Hi, our microscopy and fibre customers keep asking for a small piezo nanopositioning stage: one horizontal axis that shifts a sample, a fibre end or a probe by a few microns and holds it there. We'd make about 300 a year. It needs at least 6 µm of travel in steps of 1 nm, without the usual piezo hysteresis and creep. People will scan 0.5 kg at 150 Hz, push with 8 N and pull with 1.5 N. A clumsy shove along the travel while fixing a load mustn't ruin it.

It rides on bigger stages, so keep it within 34 x 34 mm, 24 mm tall and 50 g without cables. The cable exit may stick out another 20 mm on one side. It lives in dry lab or cleanroom air at -10 to 70 °C, with no grease and nothing shed. It sits on a flat plate with four M2 threads on a 25 mm square, and those screws must go in straight from above with the stage complete. On top we need four M2.5 threads on a 12 mm square, plus four M2 in a line along the travel, 7 and 12 mm either side of centre. Give them 3 mm of full thread, and don't let an overlong screw reach the works.

Our controller drives -20 to 150 V through a coax whose outer is earthed. Its four-pin sensor socket supplies 4.5 V and reads a few millivolts. Both cables are 1.5 m long. Any metal a hand can touch must be earthed. We have milling, turning, grinding, spark erosion, laser cutting, printing and a clean bench, and good suppliers for castings, mouldings, springs, sheet metal, heat treatment, plating, electronics and catalogue parts.

---

## What half a kilo at 150 Hz asks for

Take the travel along y, with the front at -y. Swinging the load and about 15 g of moving metal through 7 µm at 150 Hz takes 0.515 kg × (2π × 150)² × 3.5 µm = 1.6 N. With the 1.5 N pull, about 3 N tries to part the drive from the platform. A piezo stack must never be pulled, so it needs a lasting squeeze. Stack suppliers advise about a tenth of the blocking force.

Steps of 1 nm rule out anything that rubs. The mass limit rules out steel: the three main pieces hold about 11.9 cm³, which is 92 g in steel and 32 g in aluminium.

## Pushing straight, guiding without friction

| Choice | Taken | Alternative, and why it loses |
| --- | --- | --- |
| Drive | 9 mm stack pushing directly | A 3:1 lever needs only a 3 mm stack, but cuts drive stiffness to about a third before its hinges give. The 9 mm stack fits anyway. |
| Guide | Four bending leaves | Crossed rollers have friction and want grease. |
| Leaves | Cut in one piece with frame and carriage | Separate strips need eight clamped ends, each able to slip by nanometres. |
| Sensor | Strain gauge on the stack | Capacitive plates would read the platform itself, but need electronics that the controller's socket doesn't provide. |

The stack is 5 x 5 x 9 mm, with 8 µm free stroke and 800 N blocking force, so 100 N/µm.

## Three tiers from two bolt patterns

The load threads reach y = ±12, but the carriage inside its frame ends at ±6.85. Tapping the carriage directly can't serve the pattern, so a top plate spreads over the frame. Wiring needs its own room, so a base goes below.

The tiers are 30 mm across and add up to 7.8 + 0.6 + 8.4 + 0.6 + 3.6 = 21 mm. The 0.6 mm slits keep moving and fixed metal apart. Above the 4 mm flange the corners are cut by 8 mm at 45°. A 3.8 mm M2 head on the 25 mm square then passes with 0.2 mm to spare.

A boss under the top plate brings the thickness at the load holes to 5.2 mm. They are 4.4 mm deep, so an overlong screw meets a 0.8 mm floor. The boss hangs inside the frame's rim with 0.4 mm clearance below and around it.

## Leaves that are also the return spring

Each leaf is 0.7 thick, 7.2 long and 7 mm high. With rigid roots, four give 4Ebt³/L³ = 1.8 N/µm. The frame behind them is only 2.3 mm thick and gives a little, so I estimate 1.5 N/µm, still to be tested. Bending them 75 µm squeezes the stack with about 110 N, and no separate spring is needed.

Temperature sets the thickness. Aluminium along the 12.8 mm bay outgrows the ceramic by about 0.3 µm/K, so 50 K of warming takes 15 µm off the bend. That leaves 60 µm × 1.5 = 90 N. Leaves 1.0 mm thick would have 3.0 to 5.4 N/µm, depending on how far the frame gives. The same 15 µm would then take 45 to 80 N and leave less than the 80 N that the stack wants. Leaves of 0.5 mm would have to bend about 164 µm for 110 N and bear some 340 MPa before any stroke, against about 170 MPa for the same force at 0.7 mm.

At -10 °C and full stroke the bend is 92 µm. The stress is 3Etδ/L² = 267 MPa, before any concentration at the R0.3 roots. Aluminium 7075-T6 yields near 500 MPa; 6061-T6, near 275, has no margin.

## A strut between two ball seats

An M3 x 0.25 screw at the back sets the squeeze: 75 µm is 108° of turn, plus what the seats and frame give, so an indicator on the carriage decides. Its R1 ball sits in a cone in the seat pad. At the front, an R2 dome sits in a cone in the carriage. The two seats centre the stack and pass almost no bending.

The dome touches on a ring of 1.03 mm radius and the ball on 0.5 mm. At equal friction the front therefore holds about twice the torque, and the stack stays put while the screw turns.

## A stop for the clumsy hand

A 3 mm dowel in the frame faces the carriage across a gap cut at 0.14 mm. I estimate that pressing it in leaves 0.10 to 0.13 mm. The coldest full stroke needs 0.092. At 0.13 mm the leaves bear about 380 MPa, before any concentration at the roots. Yield near 500 MPa allows a factor of only 1.3 there, so the root stress must be worked out before release, and the root radius or the gap changed if it's too high.

## 150 V in a small metal box

The leads drop through a shaft into a pocket in the underside, where they are soldered to a terminal board. An insulating cover closes the pocket and lies 0.2 mm clear of the mounting face. The coax braid reaches the base through the board and an earth screw. Bare lands, the bare faces they meet and bare threads carry earth to the body and top plate.

Both cables leave through a ferrule glued into the side wall, under a heat-shrink sleeve 18 mm long.

## Pieces and how they are made

At 300 a year, cutting from stock suits every metal piece.

| Piece | Material | Process and what it asks |
| --- | --- | --- |
| Base | aluminium 6061-T6 | Milled, anodised; rounded pocket corners, bare lands and earth seat |
| Flexure body | aluminium 7075-T6 | Milled, tapped and anodised while solid, wire-cut last; a start hole for each closed slot |
| Top plate | aluminium 6061-T6 | Milled from both sides, anodised; flat-bottomed blind holes, tapped with a lead of 1.5 pitches at most |
| Seat pad, domed cap | stainless steel 420 | Turned, hardened, stack face ground last |
| Cable ferrule | brass C360 | Turned from bar in two set-ups |
| Bottom cover | flame-retardant PC, 0.5 mm | Laser cut, one outline |
| Terminal board | FR4, 0.8 mm | Etched, drilled and routed |

Bought: the stack, a 350 ohm full-bridge gauge, the preload screw, the dowel, M2 screws, a spring washer, the sleeve and the cables.

## Order of assembly

1. Glue gauge, pad and cap to the stack. The pad and cap are as wide as the stack, so a V-block with room for the electrodes lines them up.
2. Press in the dowel. Lower the 12.5 mm actuator into the 12.8 mm bay and set the preload. Try a 0.025 mm feeler at the dowel, then wick in threadlocker.
3. Glue the ferrule into the base, feed the leads down and screw the frame on from below.
4. Fit board, washer and earth screw. Thread in both cables, solder them and the leads, and glue the cables in the ferrule. Test, coat the joints, glue on the cover and shrink the sleeve.
5. Screw on the top plate, holding it so that no torque passes through the leaves. Fit the plugs, test the earth and calibrate.

## Check against the brief

- **Travel, 6 µm:** about 7 µm expected; to be tested.
- **1 nm steps:** nothing slides in the guide; to be tested.
- **Hysteresis and creep:** the loop corrects the stack's own; to be tested.
- **0.5 kg at 150 Hz:** I estimate 7 N/µm at the platform, so √(7 × 10⁶ / 0.515) / 2π = 590 Hz; to be tested.
- **Push 8 N, pull 1.5 N:** met for force; the least preload is about 90 N against some 3 N of parting force, and the stack can block 800 N. Not met for holding still while the push changes: about 1 µm stays hidden from the gauge, as set out below.
- **Shove:** to be tested. Forward, the dowel takes over at roughly 0.12 mm × 1.5 N/µm = 180 N. By then the stack has lost its squeeze, and it has to settle back into its seats afterwards. Backward, there is no stop and the force goes through the stack and its seats; how much they bear has to be calculated first.
- **Size:** met, 30 x 30 x 21 mm within 34 x 34 x 24 mm, with an 18 mm cable exit where 20 mm is allowed.
- **Mass, 50 g:** met, about 40 g without cables.
- **-10 to 70 °C:** preload stays at about 90 to 126 N by estimate; to be tested. Not met for holding still as the temperature changes: the platform drifts by about 0.3 µm/K unseen.
- **No grease, nothing shed:** no grease and no sliding guide; shedding to be tested.
- **Mounting and load threads:** patterns, straight access and the 0.8 mm floor are met. The 3 mm of full thread is met by the sum and still to be tested with a gauge: the load holes are tapped 4.0 mm deep, with a lead of 1.5 pitches at most, which gives at least 4.0 - 0.15 - 0.68 = 3.2 mm below the 0.15 mm countersink, but leaves only 0.4 mm below it for chips. Tapped 3.7 mm deep with that lead, the M2.5 holes would have only 2.9 mm.
- **Controller and 1.5 m cables:** to be tested; the stack takes 150 V and the bridge draws 4.5 V / 350 ohm = 13 mA, but the cables are drawn only to just past the exit and their plugs not at all.
- **Earthed metal:** to be tested on every stage.

The weak spots are still open. The gauge sees only the stack, not the body's growth with heat or the give of seats and metal around it. The growth shifts the platform by about 0.3 µm/K, so the buyer must say how much drift the work allows; only a sensor on the platform would see it, and cancelling it over the full 80 K would take 24 µm of travel, so the temperature must be kept steady as well. At my estimate of 7 N/µm, an 8 N change in push moves the platform by 1.1 µm, while the 100 N/µm stack shortens by 0.08 µm at most, so about 1 µm stays hidden. That falls short of holding a sample still while the push changes, so the buyer must say whether 1 µm is tolerable; if not, the platform itself needs a sensor, with electronics that the controller's socket doesn't provide, and a stack with more stroke, since cancelling the 1.1 µm leaves 7 - 1.1 = 5.9 µm of travel. The dowel may have only 8 µm to spare in the cold, hence the feeler. The slits aren't sealed. Changing a stack means prising off the glued cover, unsoldering the leads, releasing the threadlocker and calibrating again.

Still open, and not in the model that follows:

- **The buyer's answers on the hidden 1 µm and the drift with heat:** hold up release, as they may change the sensor and the stack.
- **The stress at the leaf roots, and what the stack and its seats bear in a backward shove:** hold up release, as they may change the root radius, the dowel's gap and the seats.

design.py (build123d, millimetres) builds the pieces and their assembly, and ends with product, the parts list, where each made piece names the folder of its shop programs. Its other words: bodies: what moves as one, the first standing still; joins: how the copies of a body hold; joints: a tree, each at 0 in the pose drawn; after: joints that move first; order: each copy with the way it comes from, and how far; show: about six seconds of the product at work; stands: false if it is held, hung or bolted down; mounted: what a wall, door or bench holds; flexes: a piece that bends as the hinge; carries: the load of its use; yearly: how many are made in a year; spec: the ratings, loads, sizes and flows of such a product; harnesses: wires and cables with their ends, holds and runs, cut to length.

FILE: design.py
"""Piezo flexure stage: one horizontal axis, direct drive, strain gauge feedback."""
from math import radians, sin, tan

from build123d import *


# Threads: diameter, pitch
M2, M2_5, M3_FINE = (2, 0.4), (2.5, 0.45), (3, 0.25)
M2_CLEAR, M2_CBORE = 2.2, 4.3
M2_HEAD_D, M2_HEAD_H, KEY_AF, KEY_DEPTH = 3.8, 2, 1.5, 1.1

# All three tiers
WIDTH, CORNER_CUT, EDGE_BREAK = 30, 8, 0.15
SLIT = 0.6  # between the tiers
LAND_W, CORNER_R = 4, 3  # lands that keep the tiers apart, and corners of the pockets

# Base. It is wired from below once the body is screwed on, and then shut.
BASE_H, FLANGE_H = 7.8, 4
MOUNT_GRID = (25, 25)  # the user's four M2 screws
FRAME_GRID, FRAME_CBORE_DEPTH, FRAME_SCREW_L = (10, 22), 4.4, 8
POCKET, POCKET_X, POCKET_DEPTH = (22, 14), -2, 4.8  # wiring pocket in the underside
SHAFT = (13, 9)  # the leads' way down into the pocket
LEDGE, REBATE_DEPTH, COVER_T, COVER_PLAY = 1, 0.7, 0.5, 0.2  # the cover lies clear of the mounting face
PORT_Z = 3.8
PORT_D = 5

BODY_H = 8.4
LEAF_T, LEAF_L, LEAF_H, LEAF_PITCH = 0.7, 7.2, 7, 13
RIM = 0.8  # stands above the leaves, round the top plate's boss
CARRIAGE_W, SLOT, ROOT_R = 24, 0.7, 0.3
BAY_W, BAY_FRONT, BAY_BACK = 8, -4, 8.8  # room for the stack
START_D, START_OFFSET = 1.6, 0.4  # holes that thread the EDM wire
PIN_D, PIN_L, PIN_SEAT_D = 3, 6, 2.99  # overload stop: an m6 dowel, pressed in dry before the stack
STOP_GAP = 0.14

# Top plate
PLATE_H = 3.6
BOSS_H = 1.6  # under the plate; it gives the load holes a floor, so that no screw reaches leaves or stack
BOSS_BREAK = 0.6  # room for the cutter that breaks the plate's lower edge
TOP_GRID, TOP_CBORE_DEPTH = (20, 6), 2.4
TOP_SCREW_L = 8
LOAD_GRID = (12, 12)  # four M2.5 for the load
LOAD_ROW = [(0, y) for y in (-12, -7, 7, 12)]  # four M2 for the load
LOAD_TAP_DEPTH, LOAD_DRILL_DEPTH = 4, 4.4  # 3 mm of full thread, if the tap's lead is 1.5 pitches at most

# Drive. The stack pushes the carriage toward the front and the leaves return it
# It is a strut between two ball seats on the screw's axis, which centre it and cannot bend it.
STACK_W, STACK_L, ELECTRODE_W, ELECTRODE_T, END_PLATE = 5, 9, 2, 0.1, 1
PAD_D = STACK_W  # so that a V-block centres pad and cap on the stack while they are glued
FRONT_SEAT, PAD_SEAT = (M3_FINE[0] - M3_FINE[1], 118), (2, 120)  # drill points: diameter, angle
CAP_T, CAP_FLANGE, DOME_R = 2, 1, 2  # front; twice the screw's ball, so that the stack does not turn with it
PAD_T = 1.5  # rear
PRELOAD_SCREW_L, BALL_R, BALL_PROUD = 6, 1, 0.8
PRELOAD = 0.075  # 110 N, and still a tenth of the stack's force at 80 C
TRAVEL = (-0.001, 0.007)  # rated, at -20 V and at 150 V
GAUGE_W, GAUGE_L, GAUGE_T = 4, 7, 0.2

# Terminal board, face down. Its screw bonds the case to GND, the drive cable's earthed braid.
BOARD_L, BOARD_W, BOARD_T, BOARD_R, BOARD_X = 13, 13, 0.8, 2, -6
CABLE_PADS_X, LEAD_PADS_X, EARTH_X = 4.5, 1, -3.7  # along the board
DRIVE_TRACKS = {"HV": 4.2, "GND": 1.4}  # place of each across the board
BRIDGE_TRACKS = {"EXC+": -0.3, "SIG+": -1.9, "SIG-": -3.5, "EXC-": -5.1}
EARTH_SCREW_L, WASHER_D, WASHER_T = 4, 5, 0.5

# Cable exit
SLEEVE_STEPS = [(6.6, 0, 7), (5, 7.8, 10.5), (4, 11.6, 18)]  # diameter, from, to
SLEEVE_WALL, SLEEVE_BLEND = 0.3, 1
COAX_D, SENSOR_D = 1.8, 1.4
BARREL_D, NOSE_D = (d - 2 * SLEEVE_WALL for d, _, _ in SLEEVE_STEPS[:2])
BARREL_L, FERRULE_L = (end - SLEEVE_WALL for _, _, end in SLEEVE_STEPS[:2])
STUB_D, LEAD_IN = PORT_D - 0.1, 0.2  # bonded into the port with epoxy
FERRULE_BORE, FERRULE_BREAK = 3.5, 0.1

# Places in the product
BODY_Z = BASE_H + SLIT
AXIS_Z = BODY_Z + LEAF_H / 2
PLATE_Z = BODY_Z + BODY_H + SLIT
HEIGHT = PLATE_Z + PLATE_H
LAND_DROP = BODY_H - LEAF_H + SLIT
BOSS_GAP = LAND_DROP - BOSS_H  # under the boss and round it
STUB_L = (WIDTH - POCKET[0]) / 2 - POCKET_X
SHAFT_X = POCKET_X + (POCKET[0] - SHAFT[0]) / 2
BOARD_Z = POCKET_DEPTH - BOARD_T
COAX_Z, SENSOR_Z = PORT_Z + SENSOR_D / 2, PORT_Z - COAX_D / 2

FRONT_SEAT_DEPTH, PAD_SEAT_DEPTH = (d / 2 / tan(radians(angle / 2)) for d, angle in (FRONT_SEAT, PAD_SEAT))
# The bent leaves are drawn straight, with the dome that far into its seat
DOME_Y = BAY_FRONT - FRONT_SEAT_DEPTH + DOME_R / sin(radians(FRONT_SEAT[1] / 2)) - PRELOAD
CAP_Y = DOME_Y - DOME_R + CAP_T
STACK_Y, PAD_Y = CAP_Y + STACK_L / 2, CAP_Y + STACK_L
BALL_Y = PAD_Y + PAD_T - PAD_SEAT_DEPTH + BALL_R / sin(radians(PAD_SEAT[1] / 2))
PRELOAD_SCREW_Y = BALL_Y - BALL_R + BALL_PROUD + PRELOAD_SCREW_L
GAUGE_Z = AXIS_Z - STACK_W / 2 - GAUGE_T

WINDOW_W, WINDOW_L = CARRIAGE_W + 2 * SLOT, LEAF_PITCH + LEAF_T + 2 * SLOT
PIN_Y = -(LEAF_PITCH + LEAF_T + PIN_D) / 2 - STOP_GAP
START_HOLES = [(side * (CARRIAGE_W / 2 - START_OFFSET), 0) for side in (-1, 1)]
START_HOLES += [((BAY_W - START_D) / 2 - START_OFFSET, 0), (0, PIN_Y)]


def corners(grid):
    return [(sx * grid[0] / 2, sy * grid[1] / 2) for sx, sy in ((-1, -1), (1, -1), (1, 1), (-1, 1))]


def core(thread):
    return thread[0] - thread[1]


def octagon():
    with BuildSketch() as plan:
        Rectangle(WIDTH, WIDTH)
        chamfer(plan.vertices(), CORNER_CUT)
    return plan.sketch


def recess(gap=0):
    """The inside of the body's rim, less a gap."""
    with BuildSketch() as plan:
        add(octagon())
        offset(amount=-RIM - gap, kind=Kind.INTERSECTION)
        fillet(plan.vertices(), CORNER_R - gap)
    return plan.sketch


def pocket(grow=0):
    with BuildSketch() as plan:
        RectangleRounded(POCKET[0] + 2 * grow, POCKET[1] + 2 * grow, CORNER_R + grow)
    return plan.sketch


def base_lands():
    with BuildSketch() as plan:
        with GridLocations(0, FRAME_GRID[1], 1, 2):
            SlotCenterToCenter(FRAME_GRID[0], LAND_W)
    return plan.sketch


def plate_lands():
    with BuildSketch() as plan:
        with GridLocations(TOP_GRID[0], 0, 2, 1):
            SlotCenterToCenter(TOP_GRID[1], LAND_W, rotation=90)
    return plan.sketch


def flexure_slots():
    """The frame's window less the carriage, its spine and the leaves, with the stack's bay."""
    with BuildSketch() as plan:
        Rectangle(WINDOW_W, WINDOW_L)
        Rectangle(CARRIAGE_W, LEAF_PITCH - LEAF_T - 2 * SLOT, mode=Mode.SUBTRACT)
        Rectangle(WINDOW_W - 2 * LEAF_L, LEAF_PITCH, mode=Mode.SUBTRACT)
        with GridLocations(0, LEAF_PITCH, 1, 2):
            Rectangle(WINDOW_W, LEAF_T, mode=Mode.SUBTRACT)
        with Locations((0, BAY_FRONT)):
            Rectangle(BAY_W, BAY_BACK - BAY_FRONT, align=(Align.CENTER, Align.MIN))
    return plan.sketch


def make_base():
    with BuildPart() as base:
        with BuildSketch():
            Rectangle(WIDTH, WIDTH)
        extrude(amount=FLANGE_H)
        extrude(octagon(), BASE_H)
        levels = base.edges().group_by(Axis.Z)
        chamfer(levels[0] + levels[-1], EDGE_BREAK)
        extrude(base_lands(), BODY_Z)
        for grow, depth in ((0, POCKET_DEPTH), (LEDGE, REBATE_DEPTH)):
            extrude(Pos(POCKET_X, 0) * pocket(grow), depth, mode=Mode.SUBTRACT)
        with BuildSketch(), Locations((SHAFT_X, 0)):
            RectangleRounded(*SHAFT, CORNER_R)
        extrude(amount=BASE_H, mode=Mode.SUBTRACT)
        with Locations(Rot(180, 0, 0)):
            with Locations(corners(MOUNT_GRID)):
                Hole(M2_CLEAR / 2)
            with Locations(corners(FRAME_GRID)):
                CounterBoreHole(M2_CLEAR / 2, M2_CBORE / 2, FRAME_CBORE_DEPTH)
            with Locations((BOARD_X + EARTH_X, 0)):
                Hole(M2[0] / 2)
        with BuildSketch(Plane.YZ), Locations((0, PORT_Z)):  # cable port
            Circle(PORT_D / 2)
        extrude(amount=WIDTH / 2, mode=Mode.SUBTRACT)
    return base.part


def make_flexure_body():
    with BuildPart() as body:
        extrude(octagon(), BODY_H)
        chamfer(body.edges().filter_by(Plane.XY), EDGE_BREAK)
        extrude(Pos(0, 0, LEAF_H) * recess(), BODY_H - LEAF_H, mode=Mode.SUBTRACT)
        with BuildSketch() as slots:
            add(flexure_slots())
            fillet(slots.vertices(), ROOT_R)
            with Locations(START_HOLES):
                Circle(START_D / 2)
            with Locations((0, PIN_Y)):
                Circle(PIN_SEAT_D / 2)
        extrude(amount=BODY_H, mode=Mode.SUBTRACT)
        with Locations(corners(TOP_GRID) + corners(FRAME_GRID)):
            Hole(M2[0] / 2)
        with BuildSketch(Plane.XZ), Locations((0, LEAF_H / 2)):  # M3 x 0.25 preload thread at the back
            Circle(M3_FINE[0] / 2)
        extrude(amount=-WIDTH / 2, mode=Mode.SUBTRACT)
        with Locations(Plane.XZ.offset(-BAY_FRONT)), Locations((0, LEAF_H / 2)):  # the point of its tap drill
            Cone(FRONT_SEAT[0] / 2, 0, FRONT_SEAT_DEPTH, align=None, mode=Mode.SUBTRACT)
    return body.part


def make_top_plate():
    with BuildPart() as plate:
        extrude(octagon(), PLATE_H)
        chamfer(plate.edges().filter_by(Plane.XY), EDGE_BREAK)
        extrude(recess(BOSS_GAP), -BOSS_H)
        chamfer(plate.edges().group_by(Axis.Z)[0], BOSS_BREAK)
        extrude(plate_lands(), -LAND_DROP)
        with Locations((0, 0, PLATE_H)):
            with Locations(corners(TOP_GRID)):
                CounterBoreHole(M2_CLEAR / 2, M2_CBORE / 2, TOP_CBORE_DEPTH)
            for thread, places in ((M2_5, corners(LOAD_GRID)), (M2, LOAD_ROW)):
                with Locations(places):
                    CounterSinkHole(thread[0] / 2, thread[0] / 2 + EDGE_BREAK, LOAD_TAP_DEPTH, counter_sink_angle=90)
                    Hole(core(thread) / 2, LOAD_DRILL_DEPTH)
    return plate.part


def make_bottom_cover():
    with BuildPart() as cover:
        extrude(pocket(LEDGE - COVER_PLAY), COVER_T)
    return cover.part


def make_seat_pad():
    with BuildPart() as pad:
        with BuildSketch(Plane.XZ):
            Polygon((0, 0), (PAD_D / 2, 0), (PAD_D / 2, PAD_T), (PAD_SEAT[0] / 2, PAD_T),
                    (0, PAD_T - PAD_SEAT_DEPTH), align=None)
        revolve(axis=Axis.Z)
    return pad.part


def make_domed_cap():
    with BuildPart() as cap:
        with BuildSketch(Plane.XZ):
            Rectangle(PAD_D / 2, CAP_T, align=Align.MIN)
            with Locations((0, CAP_T - DOME_R)):
                Circle(DOME_R, mode=Mode.INTERSECT)
            Rectangle(PAD_D / 2, CAP_FLANGE, align=Align.MIN)
        revolve(axis=Axis.Z)
    return cap.part


def make_cable_ferrule():
    """Its shoulder is at z = 0, with the stub below."""
    steps = [(STUB_D, -STUB_L, 0), (BARREL_D, 0, BARREL_L), (NOSE_D, BARREL_L, FERRULE_L)]
    with BuildPart() as ferrule:
        for d, start, end in steps:
            with BuildSketch(Plane.XY.offset(start)):
                Circle(d / 2)
            extrude(amount=end - start)
        rims = ferrule.edges().filter_by(GeomType.CIRCLE).group_by(Axis.Z)
        chamfer(rims[0], LEAD_IN)
        Hole(FERRULE_BORE / 2)
        rims = ferrule.edges().filter_by(GeomType.CIRCLE).group_by(Axis.Z)
        mouth, shoulder = rims[0].sort_by(SortBy.RADIUS)[0], rims[-2].sort_by(SortBy.RADIUS)[-1]
        chamfer([mouth, shoulder, *rims[-1]], FERRULE_BREAK)
    return ferrule.part


def make_terminal_board():
    with BuildPart() as board:
        with BuildSketch():
            RectangleRounded(BOARD_L, BOARD_W, BOARD_R)
        extrude(amount=BOARD_T)
        with Locations((EARTH_X, 0)):
            Hole(M2_CLEAR / 2)
    return board.part


def make_sleeve():
    """Heat-shrink tube as it lies on the ferrule, with its melted lining closed round the two cables."""
    outside = [(d / 2, z) for d, *ends in SLEEVE_STEPS for z in ends]
    length = outside[-1][1]
    inside = [(0, length), (0, FERRULE_L), (NOSE_D / 2, FERRULE_L),
              (NOSE_D / 2, outside[2][1] - SLEEVE_WALL), (BARREL_D / 2, BARREL_L), (BARREL_D / 2, 0)]
    with BuildPart() as sleeve:
        with BuildSketch(Plane.XZ) as section:
            Polygon(*outside, *inside, align=None)
            fillet([section.vertices().sort_by_distance(step)[0] for step in outside[1:-1]], SLEEVE_BLEND)
        revolve(axis=Axis.Z)
        with BuildSketch():
            SlotOverall(COAX_D + SENSOR_D, SENSOR_D)
            with Locations((PORT_Z - COAX_Z, 0)):
                Circle(COAX_D / 2)
        extrude(amount=length, mode=Mode.SUBTRACT)
    return sleeve.part


def make_piezo_stack():
    with BuildPart() as stack:
        Box(STACK_W, STACK_L, STACK_W)
        Box(STACK_W + 2 * ELECTRODE_T, STACK_L - 2 * END_PLATE, ELECTRODE_W)
    return stack.part


def make_strain_gauge():
    with BuildPart() as gauge:
        with BuildSketch():
            Rectangle(GAUGE_W, GAUGE_L)
        extrude(amount=GAUGE_T)
    return gauge.part


def make_stop_pin():
    with BuildPart() as pin:
        with BuildSketch():
            Circle(PIN_D / 2)
        extrude(amount=PIN_L)
        chamfer(pin.edges().filter_by(GeomType.CIRCLE), PIN_D / 10)
    return pin.part


def make_cap_screw(length):
    with BuildPart() as screw:
        with BuildSketch():
            Circle(M2_HEAD_D / 2)
        extrude(amount=M2_HEAD_H)
        with BuildSketch():
            Circle(M2[0] / 2)
        extrude(amount=-length)
        ends = screw.edges().sort_by(Axis.Z)
        chamfer([ends[0], ends[-1]], M2[1] / 2)
        with BuildSketch(Plane.XY.offset(M2_HEAD_H)):
            RegularPolygon(KEY_AF / 2, 6, major_radius=False)
        extrude(amount=-KEY_DEPTH, mode=Mode.SUBTRACT)
    return screw.part


def make_preload_screw():
    with BuildPart() as screw:
        with BuildSketch():
            Circle(M3_FINE[0] / 2)
        extrude(amount=-PRELOAD_SCREW_L)
        chamfer(screw.edges().sort_by(Axis.Z)[0], LEAD_IN)
        with Locations((0, 0, BALL_R - BALL_PROUD - PRELOAD_SCREW_L)):
            Sphere(BALL_R)
        with BuildSketch():
            RegularPolygon(KEY_AF / 2, 6, major_radius=False)
        extrude(amount=-KEY_DEPTH, mode=Mode.SUBTRACT)
    return screw.part


def make_earth_washer():
    with BuildPart() as washer:
        with BuildSketch():
            Circle(WASHER_D / 2)
        extrude(amount=WASHER_T)
        Hole(M2_CLEAR / 2)
    return washer.part


if __name__ == "__main__":
    forward, backward, rightward, downward = Rot(90, 0, 0), Rot(-90, 0, 0), Rot(0, 90, 0), Rot(180, 0, 0)
    top_screw, frame_screw = make_cap_screw(TOP_SCREW_L), make_cap_screw(FRAME_SCREW_L)
    assembly = Compound(children=[
        Pos(0, 0, 0) * make_base(),  # Base-1
        Pos(0, 0, BODY_Z) * make_flexure_body(),  # Flexure body-1
        Pos(0, 0, PLATE_Z) * make_top_plate(),  # Top plate-1
        *[Pos(x, y, HEIGHT - TOP_CBORE_DEPTH) * top_screw for x, y in corners(TOP_GRID)],  # Top screw
        *[Pos(x, y, FRAME_CBORE_DEPTH) * downward * frame_screw for x, y in corners(FRAME_GRID)],  # Frame screw
        Pos(0, STACK_Y, AXIS_Z) * make_piezo_stack(),  # Piezo stack-1
        Pos(0, STACK_Y, GAUGE_Z) * make_strain_gauge(),  # Strain gauge-1
        Pos(0, PAD_Y, AXIS_Z) * backward * make_seat_pad(),  # Seat pad-1
        Pos(0, CAP_Y, AXIS_Z) * forward * make_domed_cap(),  # Domed cap-1
        Pos(0, PRELOAD_SCREW_Y, AXIS_Z) * backward * make_preload_screw(),  # Preload screw-1
        Pos(0, PIN_Y, AXIS_Z - PIN_L / 2) * make_stop_pin(),  # Stop pin-1
        Pos(BOARD_X, 0, POCKET_DEPTH) * downward * make_terminal_board(),  # Terminal board-1
        Pos(BOARD_X + EARTH_X, 0, BOARD_Z) * downward * make_earth_washer(),  # Earth washer-1
        Pos(BOARD_X + EARTH_X, 0, BOARD_Z - WASHER_T) * downward * make_cap_screw(EARTH_SCREW_L),  # Earth screw-1
        Pos(POCKET_X, 0, REBATE_DEPTH - COVER_T) * make_bottom_cover(),  # Bottom cover-1
        Pos(WIDTH / 2, 0, PORT_Z) * rightward * make_cable_ferrule(),  # Cable ferrule-1
        Pos(WIDTH / 2, 0, PORT_Z) * rightward * make_sleeve(),  # Sleeve-1
    ])

TOP_SCREWS = [f"Top screw-{n}" for n in range(1, 5)]
FRAME_SCREWS = [f"Frame screw-{n}" for n in range(1, 5)]
UP, DOWN, RIGHT, LEFT, BACK, FRONT = [0, 0, 1], [0, 0, -1], [1, 0, 0], [-1, 0, 0], [0, 1, 0], [0, -1, 0]
ANODISED = "#2a2a30 anodised"

# Wiring. The leads of stack and gauge hang through the shaft, are cut to length, soldered and tacked to its wall.
STRIP_X, GLUE_X, CABLE_END_X = 7, 22.5, 40
LEAD_X, LEAD_Y = 2.9, -1
TACK_X, TACK_Y, TACK_Z, UNDER_STACK = 2.5, 3.8, 5, [-1, -1.5, 7]
COLOURS = {"HV": "red", "GND": "black", "EXC+": "orange", "SIG+": "green", "SIG-": "white", "EXC-": "brown"}
DRIVE_AMPS, BRIDGE_AMPS = 0.1, 0.013


def pads(ref):
    """Lap joints, coated with silicone after the test."""
    return {"board": "Terminal board-1", "ref": ref, "out": [1, 0, -0.6]}


def tack(y):
    return {"tack": {"by": "glue", "on": "Base-1", "at": [TACK_X, y, TACK_Z], "along": UP}}


def outer_cable(name, kind, d, z, ref, tracks, size, amps):
    """Its jacket is etched so that epoxy takes, glued in the ferrule and stripped in the pocket."""
    # From its open end it goes on for 1.5 m to a push-pull plug at the controller
    pins = list(enumerate(tracks, 1))
    return {"name": name, "after": "Earth screw-1",
            "ends": {"pads": pads(ref),
                     "strip": {"by": "strip", "at": [STRIP_X, 0, z], "along": LEFT},
                     "controller": {"by": "open", "at": [CABLE_END_X, 0, z], "out": LEFT}},
            "holds": {"glue": {"by": "glue", "on": "Cable ferrule-1", "at": [GLUE_X, 0, z], "along": RIGHT}},
            "runs": [["pads", 9.5, "strip"], ["strip", GLUE_X - STRIP_X, "glue", CABLE_END_X - GLUE_X, "controller"]],
            "wires": [[net, f"pads.{n}", f"strip.{n}", f"{size} PTFE {COLOURS[net]}", amps] for n, net in pins],
            "cables": [{"kind": kind, "d": d, "from": "strip", "to": "controller",
                        "cores": [[net, str(n), str(n), COLOURS[net], amps] for n, net in pins]}]}


product = {
    "name": "Piezo nanopositioning linear stage",
    "yearly": 300,
    "pieces": {
        "Base": {"folder": "base", "material": "aluminium 6061-T6", "finish": ANODISED},
        "Flexure body": {"folder": "flexure_body", "material": "aluminium 7075-T6", "finish": ANODISED},
        "Top plate": {"folder": "top_plate", "material": "aluminium 6061-T6", "finish": ANODISED},
        "Bottom cover": {"folder": "bottom_cover", "material": "PC V0", "finish": "black plastic"},
        "Seat pad": {"folder": "seat_pad", "material": "stainless steel 420", "finish": "stainless steel"},
        "Domed cap": {"folder": "domed_cap", "material": "stainless steel 420", "finish": "stainless steel"},
        "Cable ferrule": {"folder": "cable_ferrule", "material": "brass C360", "finish": "brass"},
        "Terminal board": {"folder": "terminal_board", "material": "FR4", "finish": "green plastic"},
        "Top screw": {"bought": f"ISO4762 M2x{TOP_SCREW_L}", "finish": "stainless steel"},
        "Frame screw": {"bought": f"ISO4762 M2x{FRAME_SCREW_L}", "finish": "stainless steel"},
        "Earth screw": {"bought": f"ISO4762 M2x{EARTH_SCREW_L}", "finish": "stainless steel"},
        "Earth washer": {"bought": "DIN137 M2", "finish": "stainless steel"},
        "Preload screw": {"bought": f"fine adjusting screw M3 x 0.25 x {PRELOAD_SCREW_L}, hex socket, hardened ball tip",
                          "material": "stainless steel 303", "finish": "stainless steel", "grams": 0.3,
                          "threads": [{"male": True, "d": M3_FINE[0], "pitch": M3_FINE[1],
                                       "from": [0, 0, 0], "to": [0, 0, -PRELOAD_SCREW_L]}]},
        "Stop pin": {"bought": f"ISO2338 {PIN_D}x{PIN_L}", "finish": "stainless steel"},
        "Piezo stack": {"bought": "piezo stack actuator 5 x 5 x 9, 150 V, 0.8 uF, 8 um, 800 N, with leads",
                        "material": "ceramic PZT", "finish": "#3f7a55 plastic", "grams": 1.8},
        "Strain gauge": {"bought": "foil strain gauge sensor, full bridge, 4 x 350 ohm, 4.5 V, with encapsulated leads",
                         "material": "polyimide", "finish": "#c98a2b plastic", "grams": 0.01},
        "Sleeve": {"bought": "adhesive-lined heat-shrink tube 3:1, 6.4 to 2.1, 18 long",
                   "material": "polyolefin", "finish": "black rubber", "grams": 0.1},
    },
    # The middle of the flexure body, the domed cap and the stack's front end move with the carriage too
    "bodies": {"frame": ["Base-1"], "carriage": ["Top plate-1", *TOP_SCREWS]},
    "joins": [
        ["Seat pad-1", "Piezo stack-1", "glue"], ["Domed cap-1", "Piezo stack-1", "glue"],
        ["Strain gauge-1", "Piezo stack-1", "glue"], ["Stop pin-1", "Flexure body-1", "press"],
        ["Bottom cover-1", "Base-1", "glue"], ["Cable ferrule-1", "Base-1", "glue"],
        ["Sleeve-1", "Cable ferrule-1", "glue"],  # its hot-melt lining
        *[[screw, "Flexure body-1", "glue"] for screw in [*TOP_SCREWS, *FRAME_SCREWS, "Preload screw-1"]],  # threadlocker
    ],
    # Nothing slides: the four leaves bend, and the stack's stroke ends the range short of the stop pin
    "joints": [{"name": "travel", "type": "slide", "on": "frame", "moves": "carriage", "at": [0, 0, AXIS_Z],
                "axis": FRONT, "range": TRAVEL, "flexes": "Flexure body-1"}],
    "order": [
        {"group": "actuator", "steps": [
            {"put": ["Piezo stack-1"]},
            {"put": ["Strain gauge-1"], "from": DOWN, "travel": 5},
            {"put": ["Seat pad-1"], "from": BACK, "travel": 10},
            {"put": ["Domed cap-1"], "from": FRONT, "travel": 10}]},
        {"group": "drive", "steps": [
            {"put": ["Flexure body-1"]},
            {"put": ["Stop pin-1"], "from": UP, "travel": 12},
            {"put": ["@actuator"], "path": [[0, 0.7, 0], [0, 0, 20]]},
            {"put": ["Preload screw-1"], "from": BACK, "travel": 15}]},
        {"put": ["Base-1"]},
        {"put": ["Cable ferrule-1"], "from": RIGHT, "travel": 15},
        {"put": ["@drive"], "from": UP, "travel": 20},
        {"put": FRAME_SCREWS, "from": DOWN, "travel": 20},
        {"put": ["Terminal board-1"], "from": DOWN, "travel": 15},
        {"put": ["Earth washer-1"], "from": DOWN, "travel": 20},
        {"put": ["Earth screw-1"], "from": DOWN, "travel": 25},
        {"put": ["Bottom cover-1"], "from": DOWN, "travel": 35},
        {"put": ["Sleeve-1"], "from": RIGHT, "travel": 25},
        {"put": ["Top plate-1"], "from": UP, "travel": 50},
        {"put": TOP_SCREWS, "from": UP, "travel": 65},
    ],
    "harnesses": [
        outer_cable("Drive cable", "RG178 coax brown", COAX_D, COAX_Z, "J1", DRIVE_TRACKS, "AWG32", DRIVE_AMPS),
        # Its screen is earthed at the plug alone, and so carries no drive current.
        outer_cable("Sensor cable", "4x0.014 screened cable blue", SENSOR_D, SENSOR_Z, "J2", BRIDGE_TRACKS,
                    "AWG36", BRIDGE_AMPS),
        {"name": "Stack leads", "after": "Earth screw-1",
         "ends": {"pads": pads("J3"),
                  "plus": {"on": "Piezo stack-1", "by": "lead", "at": [LEAD_X, LEAD_Y, AXIS_Z], "out": DOWN},
                  "minus": {"on": "Piezo stack-1", "by": "lead", "at": [-LEAD_X, LEAD_Y, AXIS_Z], "out": DOWN}},
         "holds": tack(-TACK_Y),
         "runs": [["pads", 9.5, "tack", 8.5, "plus"], ["tack", 11, UNDER_STACK, "minus"]],
         "wires": [["HV", "pads.1", "plus.1", "AWG32 PTFE red", DRIVE_AMPS],
                   ["GND", "pads.2", "minus.1", "AWG32 PTFE black", DRIVE_AMPS]]},
        {"name": "Gauge wires", "after": "Earth screw-1",
         "ends": {"pads": pads("J4"),
                  "gauge": {"on": "Strain gauge-1", "by": "lead", "at": [0, STACK_Y, GAUGE_Z],
                            "out": DOWN, "row": RIGHT, "pitch": 1}},
         "holds": tack(TACK_Y),
         "runs": [["pads", 9.5, "tack", 6.5, "gauge"]],
         "wires": [[net, f"pads.{n}", f"gauge.{n}", f"AWG36 PTFE {COLOURS[net]}", BRIDGE_AMPS]
                   for n, net in enumerate(BRIDGE_TRACKS, 1)]},
    ],
    "show": [{"move": {"travel": to}, "seconds": 1.5} for to in (TRAVEL[1], TRAVEL[0], TRAVEL[1], 0)],
    "carries": [{"on": ["Top plate-1"], "newtons": 8}],
    "stands": False, "mounted": ["Base-1"],  # bolted down through its flange
    "spec": {"size": [None, WIDTH, HEIGHT], "grams": 40,  # about 70 g with the full cables and their plugs
             "volts": 150, "watts": 0.3, "range_c": [-20, 80],  # from a current-limited DC amplifier
             "newtons_per_um": 7, "resonance_hz": 3900,  # assembled and unloaded, with the stack beside the leaves
             "work": [{"drive": "travel", "by": "motor", "out": "travel", "travel": TRAVEL[1] - TRAVEL[0],
                       "newtons": 10, "rated": 800}],
             "mates": [["Base-1", "holes 25"], ["Top plate-1", "M2.5"], ["Top plate-1", "M2"]],
             "loads": [{"on": "Top plate-1", "newtons": 10, "way": BACK}, {"on": "Top plate-1", "newtons": 2, "way": FRONT}]},
}
